People who travel and hike want to film themselves and the places they visit from the air. They need a small camera quadcopter that folds to fit a jacket pocket or day bag. It must hold its place by satellite outdoors and above a floor indoors, fly home by itself, and send live pictures to a phone. Most buyers are beginners. They unfold it, change its battery and pack it away without tools, and they fly from grass, paving and floors in dry weather with light wind.

It works with an existing 2.4 GHz hand controller, a phone on 5 GHz Wi-Fi and ordinary 5 V USB-C chargers. It sells at the cheap end of the market, so cost decides between otherwise equal solutions. The maker designs and assembles its own products. It buys from the usual moulders, machine shops, sheet-metal and composite shops, board makers and component dealers.

| Need | Target or limit |
|---|---|
| Yearly volume | 50,000 |
| Flying mass, battery included | under 250 g, the limit for the lightest legal class |
| Hover on one charge | 23 min |
| Hover power | 24 W |
| Battery voltage | 3.7 V nominal |
| Full thrust | at least 1.6 times flying weight |
| Folded size, blades included | within 160 × 140 × 60 mm |
| Force at an arm's end to fold it | 3 N at most |
| Picture | 1080p |
| Camera view | level to straight down, set in flight |
| Charging time | 2.5 h at most |

The designer's answer:

**What hovering on 24 W asks for**

Slow, large rotors use the least power. I budget 182 g but size the lift for 207 g, because moulded shells tend to outgrow a budget. Each rotor then lifts 52 g, or 0.51 N. With a 137 mm disc the ideal power is about 1.9 W a rotor. A real small rotor needs about twice that: 5.7 mN m at 6,400 rpm is 3.8 W, or 15 W for four. This leaves 9 W for motor losses and electronics.

**Long arms in a short bag**

The rotors set the arm length, and the bag limits it. Suppose all four arms fold on one level, with two in line along each side. In 160 mm, with hinge rings of 6 mm radius and motor pods of 11 mm radius, each arm can be 63 mm long. Its rotor must clear the fork, so its radius stays near 53 mm. Ideal power rises in the ratio 68.5/53, or by 29 %.

I therefore let the arms pass above each other. The front rings lie 25.6 to 38.6 mm above the ground and the rear ones 6.6 to 21.9 mm, with a 3.5 mm jaw between these levels. The hinges can then stand only 52 mm apart lengthwise and carry 84 mm arms. The motors sit 252 mm apart on the diagonal, and neighbouring discs clear each other by about 20 mm.

All motors mount at 36.3 mm, so the low rear arms end in tall pods. The price is a folding order: front arms first, or the rear pods strike them.

Rigid propellers lose at once. Laid lengthwise on the folded pods they would make the aircraft about 253 mm long. Each blade gets its own hinge, 5 mm from the rotor's axis, and spinning throws it straight.

**A hinge that clicks without a spring to fit**

Each arm's ring turns on a moulded post, 5.8 mm at its top. A screw from below ties the post to the upper jaw, so both jaws carry the arm. The bores are sized to the post's draft and clear it by about 0.1 mm.

A separate spring and ball would add two pieces to each hinge. Instead, a tongue moulded into the fork presses a 45° nub into one of two notches, 127° apart. The front tongues taper from 1.9 to 1.0 mm and the rear ones from 2.3 to 1.25 mm. I estimate 0.06 N m of holding torque when greased and 0.15 N m dry. The motor's reaction is 0.01 N m at most. At 84 mm, folding takes 0.7 to 1.8 N.

**Motors and blades**

A bought 1503 outrunner of 3,400 rpm/V drives each rotor directly. At full throttle on a full cell it should reach 8,700 rpm, 4 A and 95 g of thrust. A gearbox would allow a smaller motor but adds pieces, noise and wear.

A blade weighs about 1.2 g, centred some 34 mm from the shaft. At 911 rad/s it pulls 34 N on its hinge. Hence a steel shoulder screw, and blades of glass-filled nylon. The two hands of blade look alike, so a moulded pip marks one hand and the arms that take it.

**Tilting the view in a narrow nose**

A stabilised gimbal would give steadier pictures but needs more motors, mass and money. One tilt axis meets the brief. A servo beside the camera would fill 42 of about 45 mm inside the nose and leave no room for both bearing walls and clearances.

A 2 g servo therefore lies on the deck, and its sector of a 45-tooth wheel turns a 20-tooth pinion on the camera. With a tenth lost, 0.02 N m becomes 8 mN m at the camera. Its weight and bearing friction need perhaps a fifth of that. Foam washers on the trunnions add the friction that keeps gear play out of the picture. If their drag proves too great, they must be thinner.

**One cell that slides out of the tail**

The given voltage means one lithium cell, and I take 2,200 mAh. Hover draws 24/3.7 = 6.5 A. Full throttle draws about 17 A, within the cell's 10C rating of 22 A and the plug's 20 A.

A loose cell under a lid would save a shell, but beginners would handle a soft pouch. The cell gets a welded ABS case with its own USB-C inlet and charger. It slides in from the tail until a moulded latch drops behind the belly's sill.

The cell's tabs face forward, next to the plug. Inside the pack, the heavy current's loop thus closes about 65 mm from the compass, which sits with the GPS receiver under the rear of the lid.

**Boards and moving wires**

The main board carries control, radio and four motor drives, on silicone grommets that keep vibration from its gyro. The video board lies in the belly above seven vents. A second camera looks down for indoor hover.

Three motor wires and two lamp wires run inside each arm, pass round the hinge post and rise to a plug. Folding releases about 9 mm of wire into a slack loop beside the battery. A sleeve stops against a bulkhead in the arm and keeps pull off the motor.

**Why nearly everything structural is moulded**

Carbon plates and tubes would be lighter and stiffer, but they need separate hinges, covers and wire guards. At 50,000 a year, injection-moulded ABS makes hinge, detent, bosses and skin in one shot. Shell walls are 1.2 mm and arm walls 1.1 mm, with draft on the main faces. The body splits into belly, chassis and upper shell, so that each fork opens upward when its arm goes in. The ring round the power button and the arm lenses are polycarbonate, to pass light.

**Building it from the belly up**

1. Arms, camera, boards and battery are built on the bench.
2. Downward camera, video board, tilting camera, nose bezel and rear arms go into the belly.
3. The chassis closes over them and takes the front arms, main board and servo.
4. Wires plug in from above, so nothing is soldered inside the body.
5. The GPS module goes on, and the upper shell closes the front forks.
6. Blades and battery come last.

Eight screws from below hold the body together. A blade changes with one 1.5 mm hexagon key. The battery case is welded and is replaced whole.

**Check against the brief**

| Target | Verdict |
|---|---|
| Under 250 g | Met on estimate: budget 182 g, likely about 207 g; to be weighed |
| 23 min hover | Missed: 8.1 Wh × 0.9 / 24 W gives 18 min |
| 24 W hover | To be tested: motor losses and electronics must stay within 9 W |
| 3.7 V | Met: one 3.7 V cell |
| Thrust 1.6 × weight | To be tested: 380 g / 207 g gives 1.8 on a full cell, less as it drains; if 3.7 V doesn't give 1.6 times the final flying weight (331 g at 207 g), the motor winding must change |
| Folded size | Met: about 138 × 125 × 52 mm with blades laid back, within 160 × 140 × 60 mm; frame alone 138 × 94 mm |
| Folding force 3 N | To be tested: 0.7 to 1.8 N |
| 1080p | Met by the chosen module |
| Level to straight down | Range met: 0 to 90°; torque to be tested with the washers |
| Charging 2.5 h | To be tested: about 110 min at 1.35 A; 140 min or more with the larger cell |
| 50,000 a year, low cost | Processes suit the volume; not costed |
| Existing controller and phone | To be tested: 2.4 and 5 GHz antennas are drawn |
| Holding place, flying home | To be tested, with the compass checked at full throttle |
| Grass, light wind | To be tested: blades turn about 44 mm up, so usable grass height must be found |
| No tools | Met: hand-worked detents and battery latch |

A 23-minute flight needs at least 2,800 mAh, over 10 g more cell and a larger bay. Before release, pack and bay must grow to take a cell that gives 23 minutes at the new flying weight. This raises hover power and charging time, so both limits must be checked with that cell. The model still has the 2,200 mAh pack and the bay sized for it.

Other trade-offs and open points:
- The front forks give their open stop a lever of only about 5 mm. I estimate that 10 to 14 N at a motor starts to yield it. The detent, not the stop, places the arm. A knock could still exceed this, so the forks' stop walls must reach further out before release.
- At full throttle a motor wire carries about 3.3 A through a plug contact rated at 3.5 A. This margin rests on an estimate: contact heating must be measured, and a larger plug fitted if it is excessive.
- The controller must ramp the throttles to keep the total under 18 A.
- The camera has no stabilising; the servo only sets the view.

design.py (build123d, millimetres) builds the pieces and their assembly, and ends with product, the parts list, where each made piece names the folder of its shop programs. Its other words: bodies: what moves as one, the first standing still; joins: how the copies of a body hold; joints: a tree, each at 0 in the pose drawn; stops: copies that meet at the end of a range; couples: gears, screws, belts and cables; followers: pushed along until they touch; cables: drawn only; order: each copy with the way it comes from, and how far; show: about six seconds of the product at work; limbs: a latch, tab or flap that bends as part of its piece; yearly: how many are made in a year; spec: the ratings, loads, sizes and flows of such a product; drives: what moves each axis; tools: tool points with their payload; balances: it walks, flies, swims or balances. Part 1 of 3:

FILE: design.py
"""Folding GPS camera quadcopter, unfolded, with its battery fitted. The nose points to -y; the aircraft's left is +x."""
import math
from functools import cache

from build123d import *


CUT, KEEP = Mode.SUBTRACT, Mode.INTERSECT
SIDES = (1, -1)
UP, DOWN = (0, 0, 1), (0, 0, -1)

# ---------------------------------------------------------------- body
WALL, RIB = 1.2, 1.4  # shells, and the root of tall ribs
PLAY = 0.2  # between mouldings that pass each other
BELLY_Z, LOW_SEAM, DECK_Z = 3, 22, 32.5  # underside, belly to chassis, chassis to upper shell
UNDER_DECK = DECK_Z - WALL
BAY_Y, TAIL_Y = 39, 62  # mouth of the battery bay, end of the tail
BODY_PLAN = [(0, -68), (11, -67.4), (19, -64.8), (23, -58.5), (24.7, -48), (26.2, -34), (26.6, -18), (25.6, -5), (24, 10), (22.8, 26), (22, BAY_Y)]
TAIL_PLAN = [(19.4, 30), (19, 40), (17.6, 52), (13.6, TAIL_Y)]
BODY_DRAFT, BELLY_DRAFT = 2, 3
BELLY_BEVEL = (7, 3.2)  # height at which it starts, and how far it draws in
CHIN = ((-68, 6), (-45, BELLY_Z))
# y, height of the crown, half width and height of the crease, half width and height of the ledge
ROOF = [(-72, 45, 17, 43.8, 23, 41.6), (-54, 46.8, 17, 45.7, 23, 43.4), (-32, 48.2, 17, 47.2, 23, 44.6), (-12, 48.3, 15.5, 47.4, 21, 43.6),
        (14, 47.4, 14.5, 46.7, 19, 41.6), (39, 46, 14, 45.3, 18.4, 40.2), (66, 43.6, 11, 43, 15.5, 38.6)]
LEDGE_FALL = 0.1
BROW = ((-68, 41), (-54, 46.6))  # the sloping facet over the nose
PANEL = (11, -16, -5, 0.3)  # half width, from y, to y, depth
GROOVE = [(16.6, -4), (19, -4), (17.4, 29), (15, 29)]  # along each bevel, as deep as the panel
BUTTON_Y, BUTTON_D, RING_D, BUTTON_TOP = -31.5, 7.3, 10, 48.2
RING_SEAT, BUTTON_TRAVEL, BUTTON_FLOAT = 46.2, 0.25, 0.5
BEZEL_HALF, BEZEL_Z = 19, (10, 39)
HOOK = [(17.7, -66), (20.1, -66), (20.1, -60), (17.7, -58.6)]  # bounds of the bezel's hooks
WINDOW_HALF, WINDOW_TOP = 13.2, 31
FEET, FOOT = [(s * 14, y) for s in SIDES for y in (-31, 27)], (2.6, 10)
BELLY_VENTS = [-30 + 5 * k for k in range(7)]

# ---------------------------------------------------------------- forks; their outlines are (x, distance from the cross axis)
HINGE_X, HINGE_Y, ARM_LENGTH, ARM_ANGLE = 33, 26, 84, 39
FOLD = 127
FRONT_FORK = [(20, 11.6), (27, 15), (42.4, 22), (42.6, 32.4), (27, 34.9), (20, 35.5)]
REAR_FORK = [(16.5, 14.8), (44.3, 22.3), (45.3, 28.6), (38.5, 34), (16.5, 37.6)]
REAR_LOW_FORK = [(16.5, 14.8), (41, 20.6), (42, 28.4), (38.5, 34), (16.5, 37.6)]
JAW = 3.5
POST_D, POST_DRAFT, SPIGOT_D, SPIGOT = 5.8, 0.55, 3.6, 3.3
HINGE_FIT, END_FLOAT = 0.1, 0.1  # across the greased post, to which the arms' core pins are gauged, and to each jaw
LEAD_IN = 0.3
TONGUE_X, TONGUE_Y, FRONT_TONGUE, REAR_TONGUE = 26.4, (20.2, 28.9), 1.9, 2.3  # the detent's spring and its thickness at the root
TONGUE_TAPER, TONGUE_ROOT_R = 2, 0.7  # degrees a side, and the fillet round its root
NUB_R, NUB_TIP, NUB_H, RAMP = 5.2, 0.5, 2.4, 45  # the nub, whose flanks slide even when dry
NOTCH_R, NOTCH_FLOOR = 5.45, 0.3  # narrower than the nub's tip, which so bears on both flanks

# ---------------------------------------------------------------- arms; z counts from the seam between arm and cover
ROOT_R, ROOT_END, ARM_TOP, ARM_WALL, ARM_BEVEL = 6, 9, 8.6, 1.1, 1.6
FRONT_SPLIT, REAR_SPLIT = 30, 13.3
FRONT_UNDER, REAR_UNDER = 4.4, 6.7
HEEL_SLOT, RING_HOLLOW, COVER_ROOT_R = 4.1, 4.5, 5.1
POD_R, POD_RIM_R, CUP_R, CUP_DEPTH = 11, 10.6, 9.35, 3
COLLAR_H, COLLAR_STEP, POD_DRAFT = 7, 0.15, (1, 1.3)  # the top of a tall pod is set back
PIP_D, PIP_H, ARM_PIP_X, BLADE_PIP_X = 1.6, 0.3, 60, 9  # marks the blades B and the arms that take them
MOTOR_Z, SEAT = 36.3, 1.6  # the motors' mounting face and the plate under it
# x, half width at the seam, half width of the flat, height
FRONT_BEAM = [(6, 5.8, 2.8, 8.3), (25, 5.8, 2.6, 8.2), (45, 5.8, 2.6, 8), (62, 5.9, 2.6, 7.8), (70, 6.5, 3.1, 7.9), (78, 7.8, 4.4, 8.2)]
REAR_BEAM = [(6, 5.8, 2.8, 8.3), (25, 6, 2.9, 8.2), (45, 6.1, 3, 8), (56, 6.2, 3, 7.9), (62, 6.3, 3.1, 8.1), (67, 6.5, 3.3, 10), (72, 7, 3.7, 14), (78, 8, 4.6, 19.5)]
FRONT_KEEL = [(6, 5.8, 3.8, 3.6), (25, 5.8, 3.8, 3.4), (45, 5.8, 3.8, 3.2), (62, 5.9, 3.8, 3.2), (70, 6.5, 4.2, 3.4), (78, 7.8, 5, 4)]
REAR_KEEL = [(6, 5.8, 3.8, 6.1), (25, 6, 3.9, 6.1), (45, 6.1, 4, 6.1), (56, 6.2, 4, 6.1), (62, 6.3, 4.1, 6.1), (67, 6.5, 4.2, 6), (72, 7, 4.3, 5.8), (78, 8, 4.8, 5.4)]
FRONT_BOWL, REAR_BOWL, BOWL_FLAT_R = 5.5, 6.6, 6.5
COVER_SCREWS = (21, 56)
WIRE_D, LAMP_WIRE_D, WIRE_Y, SLEEVE_X = 0.9, 0.5, 3.3, (9.3, 17.3)  # beside the arm's middle
WIRE_LEVELS, WIRE_PINS = (0.55, 1.5, 2.45, 3.17, 3.7), (-2, 0, 2, -1, 1)  # three phases and the lamp's two cores: over the seam, and from the plug's middle
LOOP_Z, LOOP_X, LOOP_FALL, RISE_X = 21, (23.2, 22.25, 21.3, 20.55, 20), 0.15, 21.2  # their slack loops beside the battery
LENS_D, LENS_FLANGE_D, LAMP_BOARD_D = 6, 9, 9

# ---------------------------------------------------------------- motors and blades; z counts from the mounting face
BELL_D, BELL_Z, PAD_TOP, PAD_D = 18, (2.8, 10), 12, 4.4
BASE_D, BASE_H, MOTOR_PILOT, MOTOR_PCD = 16, 2.4, 6, 12
STATOR_D, STATOR_Z, TEETH, MAGNETS, SHAFT_D = 15, (4, 7), 9, 12, 2
FLUX_WALL, FLUX_TOP = 0.5, 9.2  # the bell's skirt, a steel ring behind the magnets
BEARING_D, BEARING_H, BEARING_Z = 5, 2, (-0.6, 6)
MOTOR_LEADS = (-7.2, -6.2, -5.2)
PIVOT_R, HUB_D, HUB_H, BLADE_PLAY = 5, 5.4, 2.4, 0.25
BLADE_HEAD_D, BLADE_HEAD_H, BLADE_SOCKET, BLADE_SOCKET_DEPTH = 3.9, 1.1, 1.5, 1
SHOULDER_D, BLADE_THREAD_D, BLADE_PITCH, BLADE_THREAD = 2.6, 2, 0.4, 3
# distance from the hinge, leading edge, trailing edge, pitch angle, thickness
BLADE = [(1.8, 1.8, -1.8, 0, 2), (4.5, 3.4, -3, 4, 1.9), (8, 5.2, -5.2, 11, 1.6), (13, 7, -8.8, 17, 1.4), (20, 7.7, -10.9, 20, 1.3), (28, 7.7, -10.9, 18, 1.2),
         (38, 6.8, -9.4, 15, 1.1), (48, 5.4, -7, 12, 1), (56, 4.1, -4.7, 10, 0.95), (61, 3.1, -3, 10, 0.9), (63.5, 1.7, -1.4, 10, 0.9)]
BLADE_SWING = (131, 131)  # from straight until it meets the other's hub, trailing edge first and leading edge first
BLADE_LAND, BLADE_BEVEL, BLADE_EDGE = 0.25, 0.6, 0.9  # land on both edges, width of their bevels, thickness behind these
BLADE_CAMBER, BLADE_SECTIONS = 0.008, 26
# side, end, heading of the first blade's hinge, swing of both blades
CORNERS = {"front left": (1, -1, 51, (30, -33)), "front right": (-1, -1, 120, (-127, -28)), "rear left": (1, 1, 0, (127, 110)), "rear right": (-1, 1, 38, (128, 110))}

# ---------------------------------------------------------------- camera; it is drawn about its tilt axis
TILT_Y, TILT_Z, TILT = -55, LOW_SEAM, 90
CAMERA_HALF, CAMERA_R, CAMERA_DROP, CAMERA_FACE, CAMERA_WALL = 12.7, 8.5, 1.25, 12.4, 1.1
LENS_X, LENS_RING_D, LENS_RING_H = 5, 12.4, 0.8
TRUNNION_D, TRUNNION_FLAT, PINION_GRIP = 4, 1.4, 0.04
CHEEK_X, RECESS_Y = (WINDOW_HALF, 14.6), -43.3
WASHER_D, WASHER_T = 7, 1  # foam, squeezed by a third between camera and cheek
CAMERA_SCREWS = (-8.6, -2.2)
SENSOR, SENSOR_H, BARREL_D, BARREL_H = 8.5, 4, 6.8, 3  # camera module
MODULE, PINION_TEETH, SECTOR_TEETH, GEAR_X, GEAR_FACE, BACKLASH = 0.5, 20, 45, 15, 2.4, 0.05
SERVO_THICK, SERVO_LONG, SERVO_HIGH, SERVO_END = 8.3, 16, 16.5, 4  # 2 g servo
SPLINE_D, SPLINE_ROOT_D, SPLINE_TEETH, SPLINE_H, SPLINE_FIT = 3.9, 3.5, 20, 2.4, 0.04  # its output is the 20T 3.9 mm micro servo spline
SERVO_TOP_X, SERVO_Z = 13.5, DECK_Z + SERVO_THICK / 2
GEAR_CENTRES = MODULE * (PINION_TEETH + SECTOR_TEETH) / 2
SERVO_Y = TILT_Y + math.sqrt(GEAR_CENTRES ** 2 - (SERVO_Z - TILT_Z) ** 2)
MESH_ANGLE = math.degrees(math.atan2(SERVO_Z - TILT_Z, SERVO_Y - TILT_Y))
BRACKET_SCREWS = [(-5.6, SERVO_Y - 8.5), (-5.6, SERVO_Y - 1)]
FLOW_Y = 21  # downward camera

# ---------------------------------------------------------------- battery
PACK_HALF, PACK_Z, PACK_FRONT, PACK_WALL = 15.5, (15, 31), -36, 1
PACK_SPLIT, PACK_NOSE, MOUTH_LEAD = 26, (1, 1.8), 0.7  # the seam, and the lead-ins on the pack's nose and in the bay's mouth
DIRECTOR_W, DIRECTOR_H = 0.45, 0.35  # the ridge of 60 degrees that melts when the pack is welded
CAP_PLAN = [(17.7, BAY_Y + PLAY), (17, 50), (13, TAIL_Y - 1)]
CAP_SLOPE = ((44, 7), (TAIL_Y - 1, 21))
LATCH_HALF, LATCH_Y, LATCH_BARB = 7, (35.2, 52.5), 1.1
LATCH_T, LATCH_BEND, LATCH_STOP_Y, LATCH_STOP_GAP = 1.5, 5, 43.5, 0.9  # thickness, degrees, and the peg that ends its travel
CELL, CELL_Y = (27.5, 63, 12), -28.2  # tabs forward, away from the compass, and 2 mm of room to swell
CONTACT_X, CONTACT_HALF, CONTACT_FLOOR, PLUG_DEEP, SOCKET_DEEP = 3, 6, 22.5, 3.8, 4.2
GUARD_HALF, GUARD_Z = 13.8, (16.4, 29.6)  # the protection board stands between socket and cell
TAB_X, TAB_W, TAB_Z = 4.3, 4, (17.6, 21.6)
CHARGER_Y, CHARGER_Z, CHARGER_SCREWS = (41.8, 59.8), 23.6, [(s * 10.2, 47.5) for s in SIDES]
CHARGE_HOLES, CHARGE_RUN, CHARGE_PADS = (10.5, 12.4), (12, 12.9), (10, 11.8)  # x of plus and minus: on the protection board, along the cell's edge, and on the charging board
CHARGE_HOLE_Z, CHARGE_RUN_Z, CHARGE_PAD_Y = 28.4, 29.3, 43.2
THERMISTOR, THERMISTOR_X, THERMISTOR_Z = (2.6, 0.7, 2), -5, 26.6  # on the cell's rear end
THERMISTOR_PADS = [(THERMISTOR_X + s * 0.62, CHARGE_PAD_Y) for s in SIDES]
USB_MOUTH = (9.4, 3.7)  # for a USB-C receptacle of 8.94 x 3.26

# ---------------------------------------------------------------- boards and screws, all
MAIN_HALF, MAIN_Y, MAIN_Z, MAIN_T, THIN_BOARD = 19.5, (-40.5, 23), 36, 1, 0.8
MAIN_SCREWS, MAIN_NOTCH = [(s * 15.5, y) for s in SIDES for y in (-36.5, 19)], (4.6, -35.6)
GROMMET_D, GROMMET_NECK, GROMMET_LIP, GROMMET_SQUEEZE = 5, 3.2, 0.8, 0.15
SPACER_D, SPACER_FLANGE = 2, (4.6, 0.3)
POST_TOP, SPACER_H = MAIN_Z - GROMMET_LIP + GROMMET_SQUEEZE, MAIN_T + 2 * (GROMMET_LIP - GROMMET_SQUEEZE)
ARM_HEADER_X, ARM_HEADER_Y, ARM_PITCH = 13, {-1: -21, 1: 6.5}, 1.5
SUPPLY_Y, SUPPLY_PAD, SUPPLY_ARCH = -38.2, (14.8, -30.3), 44.3
BAROMETER, WHIP_PAD = (9, 16.8), (18, -12.6)
SERVO_HEADER, GPS_HEADER, LINK_HEADER, VIDEO_HEADER = (-8.75, -34.4), (0, 17.2), (-14.2, -7.2), (-8.5, -11)
VIDEO_HALF, VIDEO_Y, VIDEO_Z, VIDEO_SCREWS = 12.5, (-36, 10), 7.5, [(9.5, -21), (-9.5, -2)]
FLEX_SOCKETS, ANTENNA_SOCKET, CHARGE_LAMP, LAMP_PAD_X, LAMP_PAD_Y = (-32, 6), (9.4, 4.2), (7.5, 56), 1.5, 0.7
GPS_Y, GPS_SIZE, GPS_TAPE = 39, 20, 1
DIPOLE_AT, DIPOLE_D, DIPOLE_L = (17.6, -14), 2.4, 22
NOSE_SCREWS, TAIL_SCREWS = [(s * 19.4, -38) for s in SIDES], [(s * 8.5, 53) for s in SIDES]
BIG, SMALL = 1.7, 1.4  # tapping screws
PILOT, CLEAR, WELL = {BIG: 1.35, SMALL: 1.1}, {BIG: 1.9, SMALL: 1.6}, {BIG: 3.6, SMALL: 3.1}
WEB = 1.5  # under a screw's head


# ================================================================ drafted solids
def lean(height, draft):
    return abs(height) * math.tan(math.radians(draft))


def inset(points, by):
    """A polygon with every side moved inward."""
    turn = math.copysign(1, sum(a[0] * b[1] - a[1] * b[0] for a, b in zip(points, points[1:] + points[:1])))
    out = []
    for a, b, c in zip(points[-1:] + points, points, points[1:] + points[:1]):
        m, n = (Vector(p[1] - q[1], q[0] - p[0]).normalized() * turn for p, q in ((a, b), (b, c)))
        p = Vector(*b) + (m + n) * (by / (1 + m.dot(n)))
        out.append((p.X, p.Y))
    return out


def both_sides(half):
    return half + [(-x, y) for x, y in half[::-1]]


def prism(points, z0, z1, draft=0.7):
    """The polygon at z0, narrowing toward z1."""
    ends = ((points, z0), (inset(points, lean(z1 - z0, draft)), z1))
    return Solid.make_loft([Wire.make_polygon([(x, y, z) for x, y in ring]) for ring, z in ends], ruled=True)


def slab(x0, x1, y0, y1, z0, z1, draft=0.7):
    return prism([(x0, y0), (x1, y0), (x1, y1), (x0, y1)], z0, z1, draft)


def block(x0, x1, y0, y1, z0, z1):
    return Solid.make_box(abs(x1 - x0), abs(y1 - y0), abs(z1 - z0), Plane((min(x0, x1), min(y0, y1), min(z0, z1))))


def layer(z0, z1):
    return block(-120, 120, -120, 120, z0, z1)


def peg(x, y, d, z0, z1, draft=0.7):
    """A boss or cored hole of diameter d at z0, narrowing toward z1."""
    base = Plane((x, y, z0), z_dir=(0, 0, z1 - z0))
    if not draft:
        return Solid.make_cylinder(d / 2, abs(z1 - z0), base)
    return Solid.make_cone(d / 2, d / 2 - lean(z1 - z0, draft), abs(z1 - z0), base)


def pin(x, y, d, z0, z1):
    return peg(x, y, d, z0, z1, 0)


def funnel(x, y, d, mouth, way, lead=LEAD_IN):
    """The lead-in of a hole of diameter d that runs up (way 1) or down (-1) from its mouth."""
    return Solid.make_cone(d / 2 + lead, d / 2 - 0.1, lead + 0.1, Plane((x, y, mouth), z_dir=(0, 0, way)))


def across(points, x0=-60, x1=60):
    """A profile of (y, z) drawn across the body."""
    return Solid.extrude(Face(Wire.make_polygon([(x0, y, z) for y, z in points])), (x1 - x0, 0, 0))


def axle(y, z, d, x0, x1):
    return Solid.make_cylinder(d / 2, abs(x1 - x0), Plane((x0, y, z), z_dir=(x1 - x0, 0, 0)))


def beyond_slope(slope, wall, way):
    """All that lies above (way 1) or below (-1) the line through two (y, z), moved a wall's thickness into the piece."""
    (y0, z0), (y1, z1) = slope
    rise = (z1 - z0) / (y1 - y0)
    ends = [(y, z0 + rise * (y - y0) - way * wall * math.hypot(1, rise)) for y in (y0 - 30, y1 + 30)]
    return across(ends + [(y, z + way * 80) for y, z in ends[::-1]])


def evenly(rows, count):
    """Rows at even steps of their first number, on curves through the given ones that never overshoot."""
    rates = [[(v - u) / (b[0] - a[0]) for u, v in zip(a, b)] for a, b in zip(rows, rows[1:])]
    slopes = [rates[0], *([2 * p * q / (p + q) if p * q > 0 else 0 for p, q in zip(a, b)] for a, b in zip(rates, rates[1:])), rates[-1]]
    out = []
    for i in range(count):
        at = rows[0][0] + (rows[-1][0] - rows[0][0]) * i / (count - 1)
        k = max(j for j in range(len(rows) - 1) if rows[j][0] <= at + 1e-9)
        h = rows[k + 1][0] - rows[k][0]
        t = (at - rows[k][0]) / h
        out.append([(1 + 2 * t) * (1 - t) ** 2 * a + t * (1 - t) ** 2 * h * p + t * t * (3 - 2 * t) * b + t * t * (t - 1) * h * q for a, b, p, q in zip(rows[k], rows[k + 1], slopes[k], slopes[k + 1])])
    return out


def pilot(x, y, size, z0, z1):
    """The hole in which a tapping screw forms its thread, with a lead-in at its mouth z0."""
    lead = Solid.make_cone(size / 2 + 0.1, PILOT[size] / 2, 0.3, Plane((x, y, z0), z_dir=(0, 0, z1 - z0)))
    return lead.fuse(pin(x, y, PILOT[size], z0, z1))


def well(x, y, size, z0, seat):
    """A counterbore from z0 up to a screw's seat, and the hole through the web above it."""
    return peg(x, y, WELL[size] + 2 * lean(seat - z0, 0.6), z0, seat, 0.6).fuse(pin(x, y, CLEAR[size], seat, seat + WEB + 0.1))


# ================================================================ the skin of the body
def plan_wire(half, z, by, rear_by=None):
    """The outline at height z, drawn in from the widest one: a spline down each side, round the nose if it starts on the centre line."""
    rear_by = by if rear_by is None else rear_by
    side = []
    for k, (x, y) in enumerate(half):
        if 0 < k < len(half) - 1:
            way = ((Vector(*half[k + 1]) - Vector(x, y)).normalized() + (Vector(x, y) - Vector(*half[k - 1])).normalized()).normalized()
        else:
            way = Vector(0, 1) if x else Vector(1, 0)
        side.append(Vector(x - way.Y * by, y + way.X * by - rear_by * (k == len(half) - 1), z))
    other = [Vector(-p.X, p.Y, z) for p in side]
    steps = [0]
    for a, b in zip(half, half[1:]):
        steps.append(steps[-1] + math.dist(a, b))
    if half[0][0]:
        return Wire([Edge.make_spline(side, parameters=steps), Edge.make_line(side[-1], other[-1]), Edge.make_spline(other, parameters=steps), Edge.make_line(other[0], side[0])])
    return Wire([Edge.make_spline(other[:0:-1] + side, parameters=[-s for s in steps[:0:-1]] + steps), Edge.make_line(side[-1], other[-1])])


def flank(half, wall, z0, z1):
    """The body or tail between two heights above the lower seam, where its sides lean inward."""
    return Solid.make_loft([plan_wire(half, z, wall + math.tan(math.radians(BODY_DRAFT)) * (z - LOW_SEAM)) for z in (z0, z1)], ruled=True)


@cache
def roof(wall):
    """All under the top of the body: a crown, a bevel on each side of it, and a ledge that runs out over the front jaws."""
    rings = []
    for y, crown, x1, z1, x2, z2 in evenly(ROOF, 9):
        side = [(x1 - 0.4 * wall, z1 - wall), (x2 - 0.45 * wall, z2 - wall), (48, z2 - wall - LEDGE_FALL * (48 - x2)), (48, 28)]
        points = [Vector(x, y, z) for x, z in side + [(-x, z) for x, z in side[::-1]]]
        rings.append(Wire([Edge.make_three_point_arc(points[-1], (0, y, crown - wall), points[0]), *(Edge.make_line(a, b) for a, b in zip(points, points[1:]))]))
    return Solid.make_loft(rings).cut(beyond_slope(BROW, wall, 1))


def tub(wall, top=LOW_SEAM):
    """The belly: leaning sides, a bevel round the bottom and a rising chin."""
    start, drawn_in = BELLY_BEVEL
    slope = math.tan(math.radians(BELLY_DRAFT))
    levels = [(top, wall + slope * (LOW_SEAM - top)), (start + 0.35 * wall, wall + slope * (LOW_SEAM - start - 0.35 * wall)), (BELLY_Z + wall, drawn_in + 0.55 * wall)]
    return Solid.make_loft([plan_wire(BODY_PLAN, z, by, wall + slope * (LOW_SEAM - z)) for z, by in levels], ruled=True).cut(beyond_slope(CHIN, wall, -1))


def bezel_gap(z0, z1):
    """The opening for the bezel in a shell's nose, widest at z0."""
    half = BEZEL_HALF + 0.1 + lean(z1 - z0, 0.7)
    return slab(-half, half, -100, -57, z0, z1)


# ================================================================ the forks in which the arms turn
def at_corner(points, side, end):
    return [(side * x, end * y) for x, y in points]


def swing(side, end, inner):
    """The room that an arm sweeps in its fork. Its two long sides are the stops, open and folded."""
    def flank_point(angle, way, along):
        c, s = math.cos(math.radians(angle)), math.sin(math.radians(angle))
        return HINGE_X + along * c - way * (ROOT_R - 0.04) * s, HINGE_Y + along * s + way * (ROOT_R - 0.04) * c
    folded = ARM_ANGLE - FOLD
    points = [flank_point(ARM_ANGLE, 1, 24), flank_point(ARM_ANGLE, 1, 0.8), (27.6, 32.7), (inner, 33.2), (inner, 19), flank_point(folded, -1, 7), flank_point(folded, -1, 22), (75, 4), (75, 46)]
    return at_corner(points, side, end)


def swing_room(side, end, inner, floor, mouth):
    """That room from a jaw's face outward, widening with the draft."""
    return prism(swing(side, end, inner), floor, mouth, -0.6)


def post_d(depth):
    """The post's diameter so far below its top."""
    return POST_D + 2 * lean(depth - LEAD_IN, POST_DRAFT)


def hinge_post(side, end, floor, top):
    """The post that an arm turns on, with a lead-in at its top."""
    x, y = side * HINGE_X, end * HINGE_Y
    r = POST_D / 2
    points = [(0, floor), (post_d(top - floor) / 2, floor), (r, top - LEAD_IN), (r - LEAD_IN, top), (0, top)]
    return Solid.revolve(Face(Wire.make_polygon([(x + r, y, z) for r, z in points])), 360, Axis((x, y, 0), (0, 0, 1)))


def post_holes(side, end, under, top):
    """The screw's well from below, and the socket for the upper jaw's spigot."""
    x, y = side * HINGE_X, end * HINGE_Y
    return [well(x, y, BIG, under - 0.1, top - SPIGOT - WEB), peg(x, y, SPIGOT_D + 0.15, top + 0.1, top - SPIGOT), funnel(x, y, SPIGOT_D + 0.15, top, -1)]


def jaw_hollow(side):
    """A rear upper jaw is cored from below, outboard of the body's wall."""
    return prism(inset(at_corner(REAR_FORK, side, 1), WALL), LOW_SEAM - 1, JAW_TOP - WALL).intersect(block(side * 24.5, side * 60, -60, 60, 0, 60))[0]


def thrust_ribs(side, end, z0, z1):
    """Ribs across an upper jaw, on which the arm's ring slides. One ties the spigot to both walls, and so to the stop."""
    x, y = side * HINGE_X, end * HINGE_Y
    inner, outer = (6.3, 8.2) if end > 0 else (7.2, 7.1)
    return [slab(x - 5.8 * side, x + 8.9 * side, y - WALL / 2, y + WALL / 2, z0, z1), slab(x - WALL / 2, x + WALL / 2, y - inner * end, y + outer * end, z0, z1)]


def spigot(side, end, face, root):
    """The boss under an upper jaw that enters the post and takes the hinge screw, with a lead-in at its tip."""
    x, y, r, tip = side * HINGE_X, end * HINGE_Y, SPIGOT_D / 2 - lean(SPIGOT, 0.7), face - SPIGOT
    points = [(0, tip), (r - LEAD_IN, tip), (r, tip + 2 * LEAD_IN), (r + lean(root - tip, 0.7), root), (0, root)]
    return Solid.revolve(Face(Wire.make_polygon([(x + r, y, z) for r, z in points])), 360, Axis((x, y, 0), (0, 0, 1)))


def ramps(depth, tip):
    """The wedge of a detent's nub or notch, from its tip at (0, 0) toward +x."""
    half = tip / 2 + depth / math.tan(math.radians(RAMP))
    return [(0, -tip / 2), (depth, -half), (depth, half), (0, tip / 2)]


def tongue(side, end, thick, root, top):
    """The detent: a tapered flat spring on a foot in the jaw, with round ends for the wires to pass. The nub at its top presses into the ring's notches and has a lead-in for the arm."""
    def nub(back, z):
        points = [(HINGE_X - NUB_R - back - x, HINGE_Y + y) for x, y in ramps(HINGE_X - NUB_R - back - TONGUE_X + 0.3, NUB_TIP)]
        return Wire.make_polygon([(x, y, z) for x, y in at_corner(points, side, end)])
    (near, far), foot = TONGUE_Y, TONGUE_ROOT_R + 0.05
    with BuildPart() as spring:
        # It leans toward the post, so that the taper is on its back and its face has only draft
        with BuildSketch(Plane((side * (TONGUE_X - thick / 2), end * (near + far) / 2, root - 0.1)).rotated((0, side * (TONGUE_TAPER - 0.6), 0))):
            SlotOverall(far - near, thick, rotation=90)
        extrude(amount=top - root + 1, taper=TONGUE_TAPER)
        add(layer(top, top + 2), mode=CUT)
        add(slab(side * (TONGUE_X - thick - foot), side * (TONGUE_X + foot), end * (near - foot), end * (far + foot), root, root - JAW))
        fillet(spring.faces().filter_by(Plane.XY).sort_by(Axis.Z)[1].inner_wires()[0].edges(), TONGUE_ROOT_R)
        add(Solid.make_loft([nub(0, top - NUB_H), nub(0.02, top - 0.6), nub(0.6, top)], ruled=True))
    return spring.part


def nub_window(side, end, under, top):
    """The opening in the jaw through which the mould forms the nub's underside. It runs past the tongue's end, and so leaves no narrow strip at the root."""
    return slab(side * (TONGUE_X - 0.16), side * (HINGE_X - NUB_R + 0.2), end * (HINGE_Y - 2), end * (TONGUE_Y[1] + TONGUE_ROOT_R + 0.1), top - NUB_H, under - 0.1, -0.6)


FRONT_JAW_FACE = FRONT_SPLIT + ARM_TOP + END_FLOAT
REAR_JAW_FACE = REAR_SPLIT - REAR_UNDER - END_FLOAT
JAW_TOP = LOW_SEAM + JAW
FRONT_TONGUE_TOP, REAR_TONGUE_TOP = FRONT_JAW_FACE - 0.5, LOW_SEAM - 0.5


# ================================================================ shells
def canopy(wall, z0=DECK_Z):
    """The upper shell as a solid, or the room inside it."""
    sides = flank(BODY_PLAN, wall, z0, 52).fuse(flank(TAIL_PLAN, wall, z0, 52))
    for s in SIDES:
        jaw = prism(inset(at_corner(FRONT_FORK, s, -1), wall + lean(z0 - LOW_SEAM, 1)), z0, 52, 1)
        sides = sides.fuse(jaw.intersect(prism(swing(s, -1, 22), z0, 52, 0.6))[0] if wall == WALL else jaw)
    return sides.intersect(roof(wall))[0]


def make_upper_shell():
    half, y0, y1, depth = PANEL
    with BuildPart() as shell:
        add(canopy(0))
        add(canopy(WALL, DECK_Z - 1), mode=CUT)
        add([swing_room(s, -1, 22, FRONT_JAW_FACE, DECK_Z - 1) for s in SIDES], mode=CUT)
        add(bezel_gap(DECK_Z - 1, BEZEL_Z[1] + 0.1), mode=CUT)
        # Spigots and ribs in the jaws, bosses for the tail screws, and the light ring's seat
        inside = [spigot(s, -1, FRONT_JAW_FACE, 46) for s in SIDES] + [rib for s in SIDES for rib in thrust_ribs(s, -1, 46, FRONT_JAW_FACE)]
        inside += [slab(s * (HINGE_X - 3.4), s * (HINGE_X - 3.4 + RIB), -HINGE_Y, -HINGE_Y - 7.4, 46, FRONT_JAW_FACE) for s in SIDES]
        inside += [peg(x, y, 4.2, 47, DECK_Z + 3.2) for x, y in TAIL_SCREWS] + [peg(0, BUTTON_Y, RING_D + 3, 49, RING_SEAT)]
        add([part for feature in inside for part in feature.intersect(roof(WALL / 2))])
        add([pilot(s * HINGE_X, -HINGE_Y, BIG, FRONT_JAW_FACE - SPIGOT, FRONT_JAW_FACE + 2.2) for s in SIDES], mode=CUT)
        add([pilot(x, y, BIG, DECK_Z + 3.2, DECK_Z + 8.7) for x, y in TAIL_SCREWS], mode=CUT)
        with Locations((0, BUTTON_Y, BUTTON_TOP + 1)):
            Hole((RING_D + PLAY) / 2, 6)
        # Sunk panel behind the button, and a groove along each bevel
        with BuildPart(mode=CUT):
            with BuildSketch(Plane.XY.offset(41)):
                with Locations((0, (y0 + y1) / 2)):
                    RectangleRounded(2 * half, y1 - y0, 2)
                Polygon(*GROOVE, align=None)
                mirror(about=Plane.YZ)
            extrude(amount=9)
            add(roof(depth), mode=CUT)
    return shell.part


TUNNEL_X = PACK_HALF + 0.25
TUNNEL_END = PACK_FRONT - PLAY
MOUTH_HALF = 19.1


def chassis_mouth():
    return slab(-MOUTH_HALF - 0.15, MOUTH_HALF + 0.15, 36, 100, LOW_SEAM - 1, UNDER_DECK)


def plug_pocket():
    """The opening through which the battery plug drops between its ribs, with a lead-in all round."""
    half = [(CONTACT_HALF, TUNNEL_END - PLUG_DEEP), (CONTACT_HALF, TUNNEL_END - RIB), (CONTACT_HALF - 1, TUNNEL_END - RIB), (CONTACT_HALF - 1, TUNNEL_END + 5)]
    outline = inset(both_sides(half), -0.15)
    return [prism(outline, UNDER_DECK, DECK_Z, 0), prism(outline, DECK_Z - 0.5, DECK_Z + 0.1, -45)]


def cheek_leads(way):
    """Bevels on the cheeks of chassis (way 1) or belly (-1), over which the camera's foam washers slip in."""
    edge = [(CHEEK_X[0] - 0.3, 2), (CHEEK_X[0] - 0.3, -0.1), (CHEEK_X[0] + 0.55, -0.1)]
    return [Solid.extrude(Face(Wire.make_polygon([(s * x, TILT_Y - WASHER_D / 2 - 0.5, TILT_Z + way * z) for x, z in edge])), (0, WASHER_D + 1, 0)) for s in SIDES]


def tail_screw_wells():
    return [well(x, y, BIG, UNDER_DECK - 0.1, DECK_Z + 3.2 - WEB) for x, y in TAIL_SCREWS]


def make_chassis():
    servo_front, servo_rear, servo_foot = SERVO_Y + SERVO_END - SERVO_LONG, SERVO_Y + SERVO_END, SERVO_TOP_X - SERVO_HIGH
    root, jamb = UNDER_DECK + 0.1, BAY_Y - 0.4
    with BuildPart() as chassis:
        add(flank(BODY_PLAN, 0, LOW_SEAM, DECK_Z))
        add([prism(at_corner(FRONT_FORK, s, -1), LOW_SEAM, DECK_Z, 1) for s in SIDES] + [prism(at_corner(REAR_FORK, s, 1), LOW_SEAM, JAW_TOP, 1) for s in SIDES])
        add(flank(BODY_PLAN, WALL, LOW_SEAM - 1, UNDER_DECK), mode=CUT)
        add(chassis_mouth(), mode=CUT)
        add(flank(TAIL_PLAN, 0, UNDER_DECK, DECK_Z))
        add(bezel_gap(LOW_SEAM - 1, DECK_Z + 1).cut(flank(BODY_PLAN, WALL + 0.15, UNDER_DECK - 0.5, DECK_Z + 2)), mode=CUT)
        # Forks: posts and tongues stand on the solid front jaws, and spigots hang from the cored rear ones
        for s in SIDES:
            add([swing_room(s, -1, 22, JAW_TOP, DECK_Z + 1), jaw_hollow(s)], mode=CUT)
            add(thrust_ribs(s, 1, JAW_TOP - 0.5, LOW_SEAM))
            add([hinge_post(s, -1, JAW_TOP - 0.5, FRONT_JAW_FACE), tongue(s, -1, FRONT_TONGUE, JAW_TOP, FRONT_TONGUE_TOP), spigot(s, 1, LOW_SEAM, JAW_TOP - 0.5)])
            add(post_holes(s, -1, LOW_SEAM, FRONT_JAW_FACE) + [nub_window(s, -1, LOW_SEAM, FRONT_TONGUE_TOP), pilot(s * HINGE_X, HINGE_Y, BIG, LOW_SEAM - SPIGOT, JAW_TOP - WALL)], mode=CUT)
        # Under the deck: battery tunnel, slot and backing ribs for the plug, camera recess, bosses for the nose screws, and a rib that keeps the pinion on
        for s in SIDES:
            add([slab(s * TUNNEL_X, s * (TUNNEL_X + RIB), TUNNEL_END - RIB - 0.3, jamb - MOUTH_LEAD - 0.1, root, LOW_SEAM + 1),
                 prism(at_corner([(TUNNEL_X + 0.1, jamb - RIB), (MOUTH_HALF + 0.8, jamb - RIB), (MOUTH_HALF + 0.8, jamb), (TUNNEL_X + 0.1 + MOUTH_LEAD, jamb), (TUNNEL_X + 0.1, jamb - MOUTH_LEAD)], s, 1), root, LOW_SEAM),
                 slab(s * (CONTACT_HALF - 0.9), s * (TUNNEL_X + 0.6), TUNNEL_END - RIB, TUNNEL_END, root, LOW_SEAM + 0.6),
                 slab(s * CHEEK_X[0], s * CHEEK_X[1], -64.5, RECESS_Y + RIB + 0.2, root, LOW_SEAM),
                 slab(s * 4.2, s * (CHEEK_X[1] - 0.5), RECESS_Y, RECESS_Y + RIB, root, LOW_SEAM),
                 slab(s * 4.3, s * (CONTACT_HALF + 0.2), RECESS_Y + 0.5, TUNNEL_END - PLUG_DEEP - 0.1, root, LOW_SEAM + 0.6)])
        add([peg(x, y, 4.2, root, LOW_SEAM) for x, y in NOSE_SCREWS] + [slab(math.copysign(16.3, x), x, y + 0.6, y + 0.6 + RIB, root, LOW_SEAM + 1.5) for x, y in NOSE_SCREWS])
        add(slab(GEAR_X + GEAR_FACE + 0.6, 23.1, TILT_Y - RIB / 2, TILT_Y + RIB / 2, root, LOW_SEAM + 0.5))
        add([pilot(x, y, BIG, LOW_SEAM, UNDER_DECK - 2) for x, y in NOSE_SCREWS] + [axle(TILT_Y, TILT_Z, TRUNNION_D + PLAY, -15, 15)], mode=CUT)
        add(cheek_leads(1), mode=CUT)
        # On the deck: lips for the upper shell, board posts, servo cradle, GPS frame and tail bosses
        lip = flank(BODY_PLAN, WALL + 0.1, DECK_Z - 0.5, DECK_Z + 1.2).cut(flank(BODY_PLAN, 2 * WALL, DECK_Z - 1, DECK_Z + 2))
        add([part for y0, y1 in ((-55, -41), (-15, -3), (19, 33)) for part in lip.intersect(block(-40, 40, y0, y1, 30, 40))])
        add([peg(x, y, 4, DECK_Z - 0.1, POST_TOP) for x, y in MAIN_SCREWS] + [peg(x, y, 3.6, DECK_Z - 0.1, DECK_Z + SERVO_THICK) for x, y in BRACKET_SCREWS])
        add([peg(x, y, 5.8, DECK_Z - 0.1, DECK_Z + 3.2) for x, y in TAIL_SCREWS])
        add([slab(servo_foot + 1, 8, y, y + way * WALL, DECK_Z - 0.1, DECK_Z + 3) for y, way in ((servo_front - 0.05, -1), (servo_rear + 0.05, 1))])
        add(slab(SERVO_TOP_X + 0.05, SERVO_TOP_X + 0.05 + WALL, servo_front, SERVO_Y - 4.5, DECK_Z - 0.1, DECK_Z + 3))
        edge = GPS_SIZE / 2 + PLAY
        add([slab(s * edge, s * (edge + WALL), GPS_Y - 7, GPS_Y + 7, DECK_Z - 0.1, DECK_Z + 3) for s in SIDES])
        add([pilot(x, y, SMALL, POST_TOP, UNDER_DECK - 0.1) for x, y in MAIN_SCREWS] + tail_screw_wells(), mode=CUT)
        add([pilot(x, y, SMALL, DECK_Z + SERVO_THICK, DECK_Z + 2) for x, y in BRACKET_SCREWS], mode=CUT)
        # Ways through the deck for the leads with their plugs, the battery plug, cooling air and the tilt sector
        ways = [(s * 17.25, s * x, y0, y1) for s in SIDES for x, y0, y1 in ((23.5, -32.4, -15.5), (22.1, 0.5, 12.5))]
        ways += [(-17.25, -22.4, LINK_HEADER[1] - 4.3, LINK_HEADER[1] + 3.2), (GEAR_X - 0.3, GEAR_X + GEAR_FACE + 0.5, -60.5, -41)]
        ways += [(s * 2, s * 12, y, y + 8) for s in SIDES for y in (-26, -14, -2, 10)]
        add([block(*way, UNDER_DECK, DECK_Z + 0.05) for way in ways], mode=CUT)
        for opening in plug_pocket():
            add(opening, mode=CUT)
    return chassis.part


RAIL_X, RAIL_TOP = (13.3, 14.6), PACK_Z[0] - 0.1
FLOOR_Z = BELLY_Z + WALL


def belly_mouth():
    """The bay's mouth, flared at its sides and bevelled at its sill."""
    flare = BAY_Y - lean(LOW_SEAM - RAIL_TOP, BELLY_DRAFT) - MOUTH_LEAD + 0.1
    half = [(TUNNEL_X, 36.5), (TUNNEL_X, flare), (TUNNEL_X + 2, flare + 2)]
    sill = across([(flare, RAIL_TOP + 0.5), (flare, RAIL_TOP), (flare + 1.9, RAIL_TOP - 1.9), (flare + 1.9, RAIL_TOP + 0.5)], 0.1 - TUNNEL_X, TUNNEL_X - 0.1)
    return prism(both_sides(half), RAIL_TOP, LOW_SEAM + 1, -0.7).fuse(sill)


def nose_screw_wells():
    return [well(x, y, BIG, BELLY_Z - 0.1, LOW_SEAM - WEB) for x, y in NOSE_SCREWS]


def make_belly_cover():
    root = FLOOR_Z - 0.3
    with BuildPart() as belly:
        add(tub(0))
        add([prism(at_corner(REAR_LOW_FORK, s, 1), LOW_SEAM, BELLY_Z, 1) for s in SIDES])
        add(tub(WALL, LOW_SEAM + 1), mode=CUT)
        add([bezel_gap(LOW_SEAM + 1, BEZEL_Z[0] - 0.1), belly_mouth()], mode=CUT)
        for s in SIDES:
            add(swing_room(s, 1, 18, REAR_JAW_FACE, LOW_SEAM + 1), mode=CUT)
            add([hinge_post(s, 1, REAR_JAW_FACE - 0.5, LOW_SEAM), tongue(s, 1, REAR_TONGUE, REAR_JAW_FACE, REAR_TONGUE_TOP)])
            add(post_holes(s, 1, BELLY_Z, LOW_SEAM) + [nub_window(s, 1, BELLY_Z, REAR_TONGUE_TOP)], mode=CUT)
        # Camera recess, battery rails, rests for the plug, walls that keep the rear wires off the battery, ribs that steady rails and seam, and bosses
        inside = []
        for s in SIDES:
            inside += [slab(s * (CHEEK_X[0] - 0.1), s * (CHEEK_X[1] + 0.1), -64.3, RECESS_Y + WALL, root, LOW_SEAM, 0.6), slab(s * RAIL_X[0], s * RAIL_X[1], -33, BAY_Y - 1, root, RAIL_TOP),
                       slab(s * 4.3, s * 5.8, -40, PACK_FRONT - 0.8, root, CONTACT_FLOOR, 0.6)]
            inside += [slab(s * (TUNNEL_X + 0.15), s * (TUNNEL_X + 0.15 + RIB), 17, BAY_Y - 0.9, root, LOW_SEAM - 0.2, 0.6)]
            inside += [slab(s * x0, s * x1, y - 0.75, y + 0.75, root, top) for x0, x1, y, top in ((RAIL_X[1] - 0.5, 26.5, -27, RAIL_TOP - 3), (19.5, 26.5, -2.5, LOW_SEAM - 0.2), (RAIL_X[1] - 0.5, TUNNEL_X + 1, 18, RAIL_TOP - 0.5))]
        inside += [slab(-CHEEK_X[1] + 0.5, CHEEK_X[1] - 0.5, RECESS_Y, RECESS_Y + WALL + 0.3, root, LOW_SEAM, 0.6)]
        inside += [peg(x, y, 6.2, root, LOW_SEAM, 0.6) for x, y in NOSE_SCREWS]
        envelope = tub(WALL / 2, LOW_SEAM + 2)
        add([part for feature in inside for part in feature.intersect(envelope)])
        add([peg(x, y, 3.6, root, VIDEO_Z) for x, y in VIDEO_SCREWS] + [peg(s * 10, y, 2, root, VIDEO_Z) for s in SIDES for y in (VIDEO_Y[0] + 2, VIDEO_Y[1] - 2)])
        half = SENSOR / 2 + 0.1
        add(slab(-half - 1.1, half + 1.1, FLOW_Y - half - 1.1, FLOW_Y + half + 1.1, root, BELLY_Z + BARREL_H + 2.5))
        add([slab(-half, half, FLOW_Y - half, FLOW_Y + half, BELLY_Z + BARREL_H, 12), pin(0, FLOW_Y, BARREL_D + PLAY, 2, 8)], mode=CUT)
        add([slab(x - FOOT[0] / 2, x + FOOT[0] / 2, y - FOOT[1] / 2, y + FOOT[1] / 2, BELLY_Z + 0.1, 0, 6) for x, y in FEET])
        add(nose_screw_wells() + [pilot(x, y, SMALL, VIDEO_Z, BELLY_Z + 0.7) for x, y in VIDEO_SCREWS], mode=CUT)
        # Opening under the camera, half bearings, ways for the flex and the video lead, and vents
        add([block(-WINDOW_HALF + 0.15, WINDOW_HALF - 0.15, -75, RECESS_Y - 0.05, 0, BEZEL_Z[0] + 0.5), axle(TILT_Y, TILT_Z, TRUNNION_D + PLAY, -15, 15)], mode=CUT)
        add(cheek_leads(-1), mode=CUT)
        add([slab(-5.5, 5.5, RECESS_Y - 1, RECESS_Y + 2.5, 9, LOW_SEAM + 1, -0.7), slab(-12.5, -15.5, VIDEO_HEADER[1] - 4, VIDEO_HEADER[1] + 4, 6.5, 16, -0.7), slab(12.5, 15.5, 1.5, 7, 6.5, 16, -0.7)], mode=CUT)
        with BuildSketch(Plane.XY.offset(BELLY_Z)), Locations([(0, y) for y in BELLY_VENTS]):
            SlotOverall(13, 2)
        extrude(amount=WALL, mode=CUT)
    return belly.part


def nose(wall):
    """The skin round the nose, above and below the lower seam."""
    levels = [(8, lean(LOW_SEAM - 8, BELLY_DRAFT)), (LOW_SEAM, 0), (41, lean(41 - LOW_SEAM, BODY_DRAFT))]
    return Solid.make_loft([plan_wire(BODY_PLAN, z, wall + by) for z, by in levels], ruled=True)


def make_nose_bezel():
    with BuildPart() as bezel:
        add(nose(0))
        add([nose(WALL)], mode=CUT)
        # Its corners are bevelled, to lead the shells over it
        with BuildSketch(Plane.XZ.offset(57)) as face:
            with Locations((0, sum(BEZEL_Z) / 2)):
                Rectangle(2 * BEZEL_HALF, BEZEL_Z[1] - BEZEL_Z[0])
            chamfer(face.vertices(), 2 * LEAD_IN)
        extrude(amount=18, mode=KEEP)
        # A hook on each side lies behind the walls of chassis and belly
        hooks = nose(WALL + 0.15).cut(nose(WALL + 1.25))
        roots = nose(WALL / 2).cut(nose(WALL + 0.7))
        for s in SIDES:
            add([*hooks.intersect(prism([(s * x, y) for x, y in HOOK], 17, 27, 0)), *roots.intersect(block(s * (BEZEL_HALF - 1.3), s * BEZEL_HALF, -75, -55, 17, 27))])
        # A raised frame round the camera's window
        with BuildPart():
            with BuildSketch(Plane.XZ.offset(60)), Locations((0, WINDOW_TOP - 19)):
                RectangleRounded(2 * WINDOW_HALF + 2.8, 40.8, 3.9)
            extrude(amount=10)
            add(layer(*BEZEL_Z), mode=KEEP)
            add(nose(-0.4), mode=KEEP)
            add(nose(WALL / 2), mode=CUT)
        with BuildSketch(Plane.XZ.offset(58)), Locations((0, WINDOW_TOP - 19)):
            RectangleRounded(2 * WINDOW_HALF, 38, 2.5)
        extrude(amount=14, mode=CUT)
    return bezel.part


def make_light_ring():
    """Clear ring round the button, lit by the lamp on the main board; z = 0 is its seat."""
    top, bore = BUTTON_TOP + 0.1 - RING_SEAT, BUTTON_D / 2 + PLAY
    with BuildPart() as ring:
        with BuildSketch(Plane.XZ):
            Polygon((bore, LEAD_IN - 1), (bore + LEAD_IN, -1), (RING_D / 2 + 1.3, -1), (RING_D / 2 + 1.3, 0), (RING_D / 2, 0), (RING_D / 2, top - 0.3), (RING_D / 2 - 0.3, top), (bore, top), align=None)
        revolve(axis=Axis.Z)
    return ring.part


SWITCH_H, SWITCH_TOP, PLUNGER_D, PLUNGER_GRIP = 3, MAIN_Z + MAIN_T + 7, 2.5, 0.04
BUTTON_FLANGE = RING_SEAT - 1 - BUTTON_FLOAT


def make_power_button():
    """Pressed on the switch's plunger; z = 0 is the top of its flange, captive under the light ring with room for all tolerances."""
    top, seat, r, bore = BUTTON_TOP - BUTTON_FLANGE, SWITCH_TOP - BUTTON_FLANGE, BUTTON_D / 2, (PLUNGER_D - PLUNGER_GRIP) / 2
    foot = seat - 2.2
    with BuildPart() as button:
        with BuildSketch(Plane.XZ):
            Polygon((0, top - 1.1), (0.8, top - 1.1), (0.85, seat), (bore, seat), (bore, foot + LEAD_IN), (bore + LEAD_IN, foot), (bore + 1, foot), (bore + 1.05, -1),
                    (r + 0.9, -1), (r + 0.9, 0), (r, 0), (r - 0.03, top - 0.3), (r - 0.35, top), (0, top), align=None)
        revolve(axis=Axis.Z)
    return button.part


# ================================================================ arms
def beam(rows, wall, way):
    """An arm (way 1) or its cover (-1) between root and pod: upright flanks, crowned bevels and a flat."""
    rings = []
    for x, half, flat, high in evenly(rows, 19):
        rise = max(0, high - 8) * 0.05 * wall
        half, flat, high, base = half - wall, flat - 0.45 * wall, high - wall - rise, -0.5 * bool(wall)
        knee = high - ARM_BEVEL + 0.25 * wall
        shoulder = half - lean(knee, 2)
        side = [Vector(x, y, way * z) for y, z in ((half, base), (shoulder, knee), ((shoulder + flat) / 2 + 0.05, (knee + high) / 2 + 0.1), (flat, high))]
        other = [Vector(x, -p.Y, p.Z) for p in side]
        rings.append(Wire([Edge.make_line(other[0], side[0]), Edge.make_line(*side[:2]), Edge.make_three_point_arc(*side[1:]), Edge.make_line(side[3], other[3]),
                           Edge.make_three_point_arc(*other[:0:-1]), Edge.make_line(other[1], other[0])]))
    return Solid.make_loft(rings)


def root_block(r, end, z0, z1):
    with BuildPart() as root:
        with BuildSketch(Plane.XY.offset(z0)):
            Circle(r)
            Rectangle(end, 2 * r, align=(Align.MIN, Align.CENTER))
        extrude(amount=z1 - z0, taper=0.6)
    return root.part

def heel_slot():
    """The wires leave the ring here, under the band that has the notches."""
    return prism([(-0.6, 9), (-0.6, 3), (2, -3), (2, -9), (-9, -9), (-9, 9)], -0.5, HEEL_SLOT)


def motor_screws():
    return [(ARM_LENGTH + MOTOR_PCD / 2 * math.cos(math.radians(a)), MOTOR_PCD / 2 * math.sin(math.radians(a))) for a in (0, 120, 240)]


def pod(wall, split):
    rim = MOTOR_Z + CUP_DEPTH - split
    if wall:
        return peg(ARM_LENGTH, 0, 2 * (POD_R - wall), -0.5, rim - CUP_DEPTH - SEAT * wall / ARM_WALL, 1.3)
    if rim < 2 * COLLAR_H:
        return Solid.make_cone(POD_R, POD_RIM_R, rim, Plane((ARM_LENGTH, 0, 0)))
    step = rim - COLLAR_H
    return peg(ARM_LENGTH, 0, 2 * POD_R, 0, step, POD_DRAFT[0]).fuse(peg(ARM_LENGTH, 0, 2 * (POD_R - lean(step, POD_DRAFT[0]) - COLLAR_STEP), step, rim, POD_DRAFT[1]))


def beam_hollow(rows, wall, split):
    """The room in the beam, which dips under the motor's cup."""
    return beam(rows, wall, 1).cut(peg(ARM_LENGTH, 0, 2 * (CUP_R + wall) + 1.6, 40, MOTOR_Z - split - (SEAT + 0.1) * wall / ARM_WALL, 1))


@cache
def arm(rows, split):
    """An arm about its hinge, along x. It opens toward +y."""
    seat = MOTOR_Z - split
    with BuildPart() as part:
        add([root_block(ROOT_R, ROOT_END, 0, ARM_TOP), beam(rows, 0, 1), pod(0, split)])
        add([root_block(ROOT_R - ARM_WALL - 0.1, ROOT_END - ARM_WALL, -0.5, RING_HOLLOW), beam_hollow(rows, ARM_WALL, split), pod(ARM_WALL, split), heel_slot()], mode=CUT)
        # A solid top and a bulkhead bear on the fork's stops; the wires pass a slot that their sleeve cannot
        add([block(5.5, ROOT_END - 0.2, -5.3, 5.3, RING_HOLLOW, ARM_TOP - 0.9), slab(ROOT_END - 0.1 - RIB, ROOT_END - 0.1, -5.25, 5.25, ARM_TOP - 1, 0)])
        add(slab(ROOT_END - 2, ROOT_END + 0.1, -WIRE_Y - 0.6, -WIRE_Y + 0.6, HEEL_SLOT, -0.1, -0.7), mode=CUT)
        # Bore that follows the post's draft, and the detent's notches for open and folded
        bore = post_d(END_FLOAT + ARM_TOP - RING_HOLLOW) + HINGE_FIT
        add(peg(0, 0, bore, RING_HOLLOW, ARM_TOP, POST_DRAFT).fuse(funnel(0, 0, bore, RING_HOLLOW, 1)), mode=CUT)
        with BuildSketch(Plane.XY.offset(HEEL_SLOT - 1)), PolarLocations(NOTCH_R, 2, 180 - ARM_ANGLE, 2 * FOLD):
            Polygon(*ramps(1, NOTCH_FLOOR), align=None)
        extrude(amount=ARM_TOP, taper=-0.6, mode=CUT)
        # The motor's cup, pilot, screw holes and wire slot
        add([peg(ARM_LENGTH, 0, 2 * CUP_R + 0.1, seat + CUP_DEPTH + 0.1, seat)], mode=CUT)
        with Locations((ARM_LENGTH, 0, seat)):
            CounterSinkHole((MOTOR_PILOT + PLAY) / 2, MOTOR_PILOT / 2 + 0.4, SEAT, 90)
        with Locations([(x, y, seat) for x, y in motor_screws()]):
            Hole(0.9, SEAT)
        with BuildSketch(Plane.XY.offset(seat)), Locations((ARM_LENGTH + MOTOR_LEADS[1] - 0.3, 0)):
            SlotOverall(4.6, 2.2)
        extrude(amount=-SEAT, mode=CUT)
        # Bosses for the cover's screws
        add([peg(x, 0, 3.4, 7.4, 0) for x in COVER_SCREWS])
        add([pilot(x, 0, SMALL, 0, 5.5) for x in COVER_SCREWS], mode=CUT)
    return part.part


def other_hand(shape):
    return shape.mirror(Plane.XZ)


def marked(shape, x, z):
    """A piece of the clockwise rotors, with the pip that tells it from the other hand on its face at height z."""
    with BuildPart() as part:
        add(shape)
        add(peg(x, 0, PIP_D, z - 0.4, z + PIP_H, 10))
    return part.part


def flat_height(rows, x):
    return min(evenly(rows, 73), key=lambda row: abs(row[0] - x))[3]


def make_front_right_arm():
    return arm(tuple(FRONT_BEAM), FRONT_SPLIT)


def make_front_left_arm():
    return marked(other_hand(make_front_right_arm()), ARM_PIP_X, flat_height(FRONT_BEAM, ARM_PIP_X))


def make_rear_left_arm():
    return arm(tuple(REAR_BEAM), REAR_SPLIT)


def make_rear_right_arm():
    return marked(other_hand(make_rear_left_arm()), ARM_PIP_X, flat_height(REAR_BEAM, ARM_PIP_X))


def bowl(wall, depth):
    """The rounded underside of a pod."""
    with BuildPart() as part:
        with BuildSketch(Plane.XZ):
            with BuildLine():
                rim = Polyline((BOWL_FLAT_R - 0.3 * wall, wall - depth), (0, wall - depth), (0, 0.5 * bool(wall)), (POD_R - wall, 0.5 * bool(wall)), (POD_R - wall - 0.05, -1))
                TangentArc(rim @ 1, rim @ 0, tangent=(-0.12, -1))
            make_face()
        revolve(axis=Axis.Z)
    return part.part.moved(Location((ARM_LENGTH, 0, 0)))


def cover_wells(under):
    return [well(x, 0, SMALL, -under - 0.1, -WEB) for x in COVER_SCREWS]


def arm_cover(rows, under, depth):
    """The cover under an arm, the same for left and right."""
    with BuildPart() as cover:
        add([root_block(COVER_ROOT_R, ROOT_END - 1, 0, -under), beam(rows, 0, -1), bowl(0, depth)])
        add([root_block(COVER_ROOT_R - ARM_WALL, ROOT_END - 1 - ARM_WALL, 0.5, 2 - under), beam(rows, ARM_WALL, -1), bowl(ARM_WALL, depth)], mode=CUT)
        bore = post_d(END_FLOAT + ARM_TOP + under - LEAD_IN) + HINGE_FIT
        with Locations(Plane((0, 0, -under), z_dir=DOWN)):
            CounterSinkHole(bore / 2, bore / 2 + LEAD_IN, 3, 90)
        # Screw bosses, a lip that centres it in the pod, and the lens's hole
        floor = 0.6 - min(row[3] for row in rows if row[0] < 65)
        add([peg(x, 0, 5.2, floor, 0) for x in COVER_SCREWS])
        ledge = slab(ARM_LENGTH, ARM_LENGTH + POD_R, -4.6, 4.6, -depth, 0).cut(peg(ARM_LENGTH, 0, 2 * (POD_R - ARM_WALL - 1.25), 0.1, -depth - 0.1))
        add(ledge.intersect(bowl(ARM_WALL / 2, depth)))
        with BuildSketch(Plane((ARM_LENGTH, 0, 0))):
            Circle(POD_R - ARM_WALL - 0.15)
            Circle(POD_R - ARM_WALL - 1.1, mode=CUT)
            Rectangle(2 * POD_R, 8.6, align=(Align.MIN, Align.CENTER), mode=KEEP)
        extrude(amount=1)
        add(cover_wells(under) + [pin(ARM_LENGTH, 0, LENS_D + PLAY, -depth, 0)], mode=CUT)
    return cover.part


def make_front_arm_cover():
    return arm_cover(FRONT_KEEL, FRONT_UNDER, FRONT_BOWL)


def make_rear_arm_cover():
    return arm_cover(REAR_KEEL, REAR_UNDER, REAR_BOWL)


LENS_RIM = 1.2


def make_lamp_lens():
    """z = 0 is the cover's floor. The lamp board lies on its rim, with the lamp in its hollow."""
    r, flange = LENS_D / 2, LENS_FLANGE_D / 2
    with BuildPart() as lens:
        with BuildSketch(Plane.XZ):
            Polygon((0, -ARM_WALL - 0.2), (r - 0.4, -ARM_WALL - 0.2), (r, -ARM_WALL + 0.2), (r, 0), (flange, 0), (flange, LENS_RIM), (r - 0.4, LENS_RIM), (r - 0.9, -0.1), (0, -0.1), align=None)
        revolve(axis=Axis.Z)
    return lens.part


# ================================================================ motor, bought as a unit: 1503 outrunner
def make_motor_base():
    with BuildPart() as base:
        with BuildSketch(Plane.XZ):
            r, low, high = BEARING_D / 2, BEARING_Z[0] + BEARING_H, BEARING_Z[1]
            Polygon((r, -1), (MOTOR_PILOT / 2, -1), (MOTOR_PILOT / 2, 0), (BASE_D / 2, 0), (BASE_D / 2, BASE_H), (3, BASE_H), (3, high + BEARING_H), (r, high + BEARING_H), (r, high), (2.1, high), (2.1, low), (r, low), align=None)
        revolve(axis=Axis.Z)
        with Locations((0, 0, BASE_H)), PolarLocations(MOTOR_PCD / 2, 3):
            Hole(0.8, BASE_H)
        with BuildSketch(), Locations((-BASE_D / 2, 0)):
            SlotOverall(7.4, 2.2)
        extrude(amount=BASE_H, mode=CUT)
    return base.part


def make_motor_stator():
    with BuildPart() as stator:
        with BuildSketch(Plane.XY.offset(STATOR_Z[0])):
            Circle(STATOR_D / 2)
            Circle(STATOR_D / 2 - 0.6, mode=CUT)
            with PolarLocations(STATOR_D / 2, TEETH, 180 / TEETH):
                Rectangle(2, 1.2, mode=CUT)
            with PolarLocations(5.2, TEETH):
                Rectangle(3.8, 1.2)
            Circle(3.8)
            Circle(3, mode=CUT)
        extrude(amount=STATOR_Z[1] - STATOR_Z[0])
    return stator.part


def make_motor_winding():
    low, high = STATOR_Z
    with BuildPart() as winding:
        with BuildSketch(Plane((3.9, 0, (low + high) / 2), x_dir=(0, 1, 0), z_dir=(1, 0, 0))) as turn:
            RectangleRounded(2.6, high - low + 1.8, 1.1)
            Rectangle(1.2, high - low, mode=CUT)
        coil = extrude(turn.sketch, amount=2.8, mode=Mode.PRIVATE)
        with PolarLocations(0, TEETH):
            add(coil)
        with BuildSketch(Plane.XY.offset(low - 0.7)):
            Circle(4.4)
            Circle(3.5, mode=CUT)
        extrude(amount=0.5)
    return winding.part


def make_motor_bearing():
    with BuildPart() as bearing:
        with BuildSketch(Plane.XZ), Locations(((BEARING_D + SHAFT_D) / 4, BEARING_H / 2)):
            Rectangle((BEARING_D - SHAFT_D) / 2, BEARING_H)
            with GridLocations(0, BEARING_H, 1, 2):
                Rectangle(0.7, 0.3, mode=CUT)
        revolve(axis=Axis.Z)
    return bearing.part
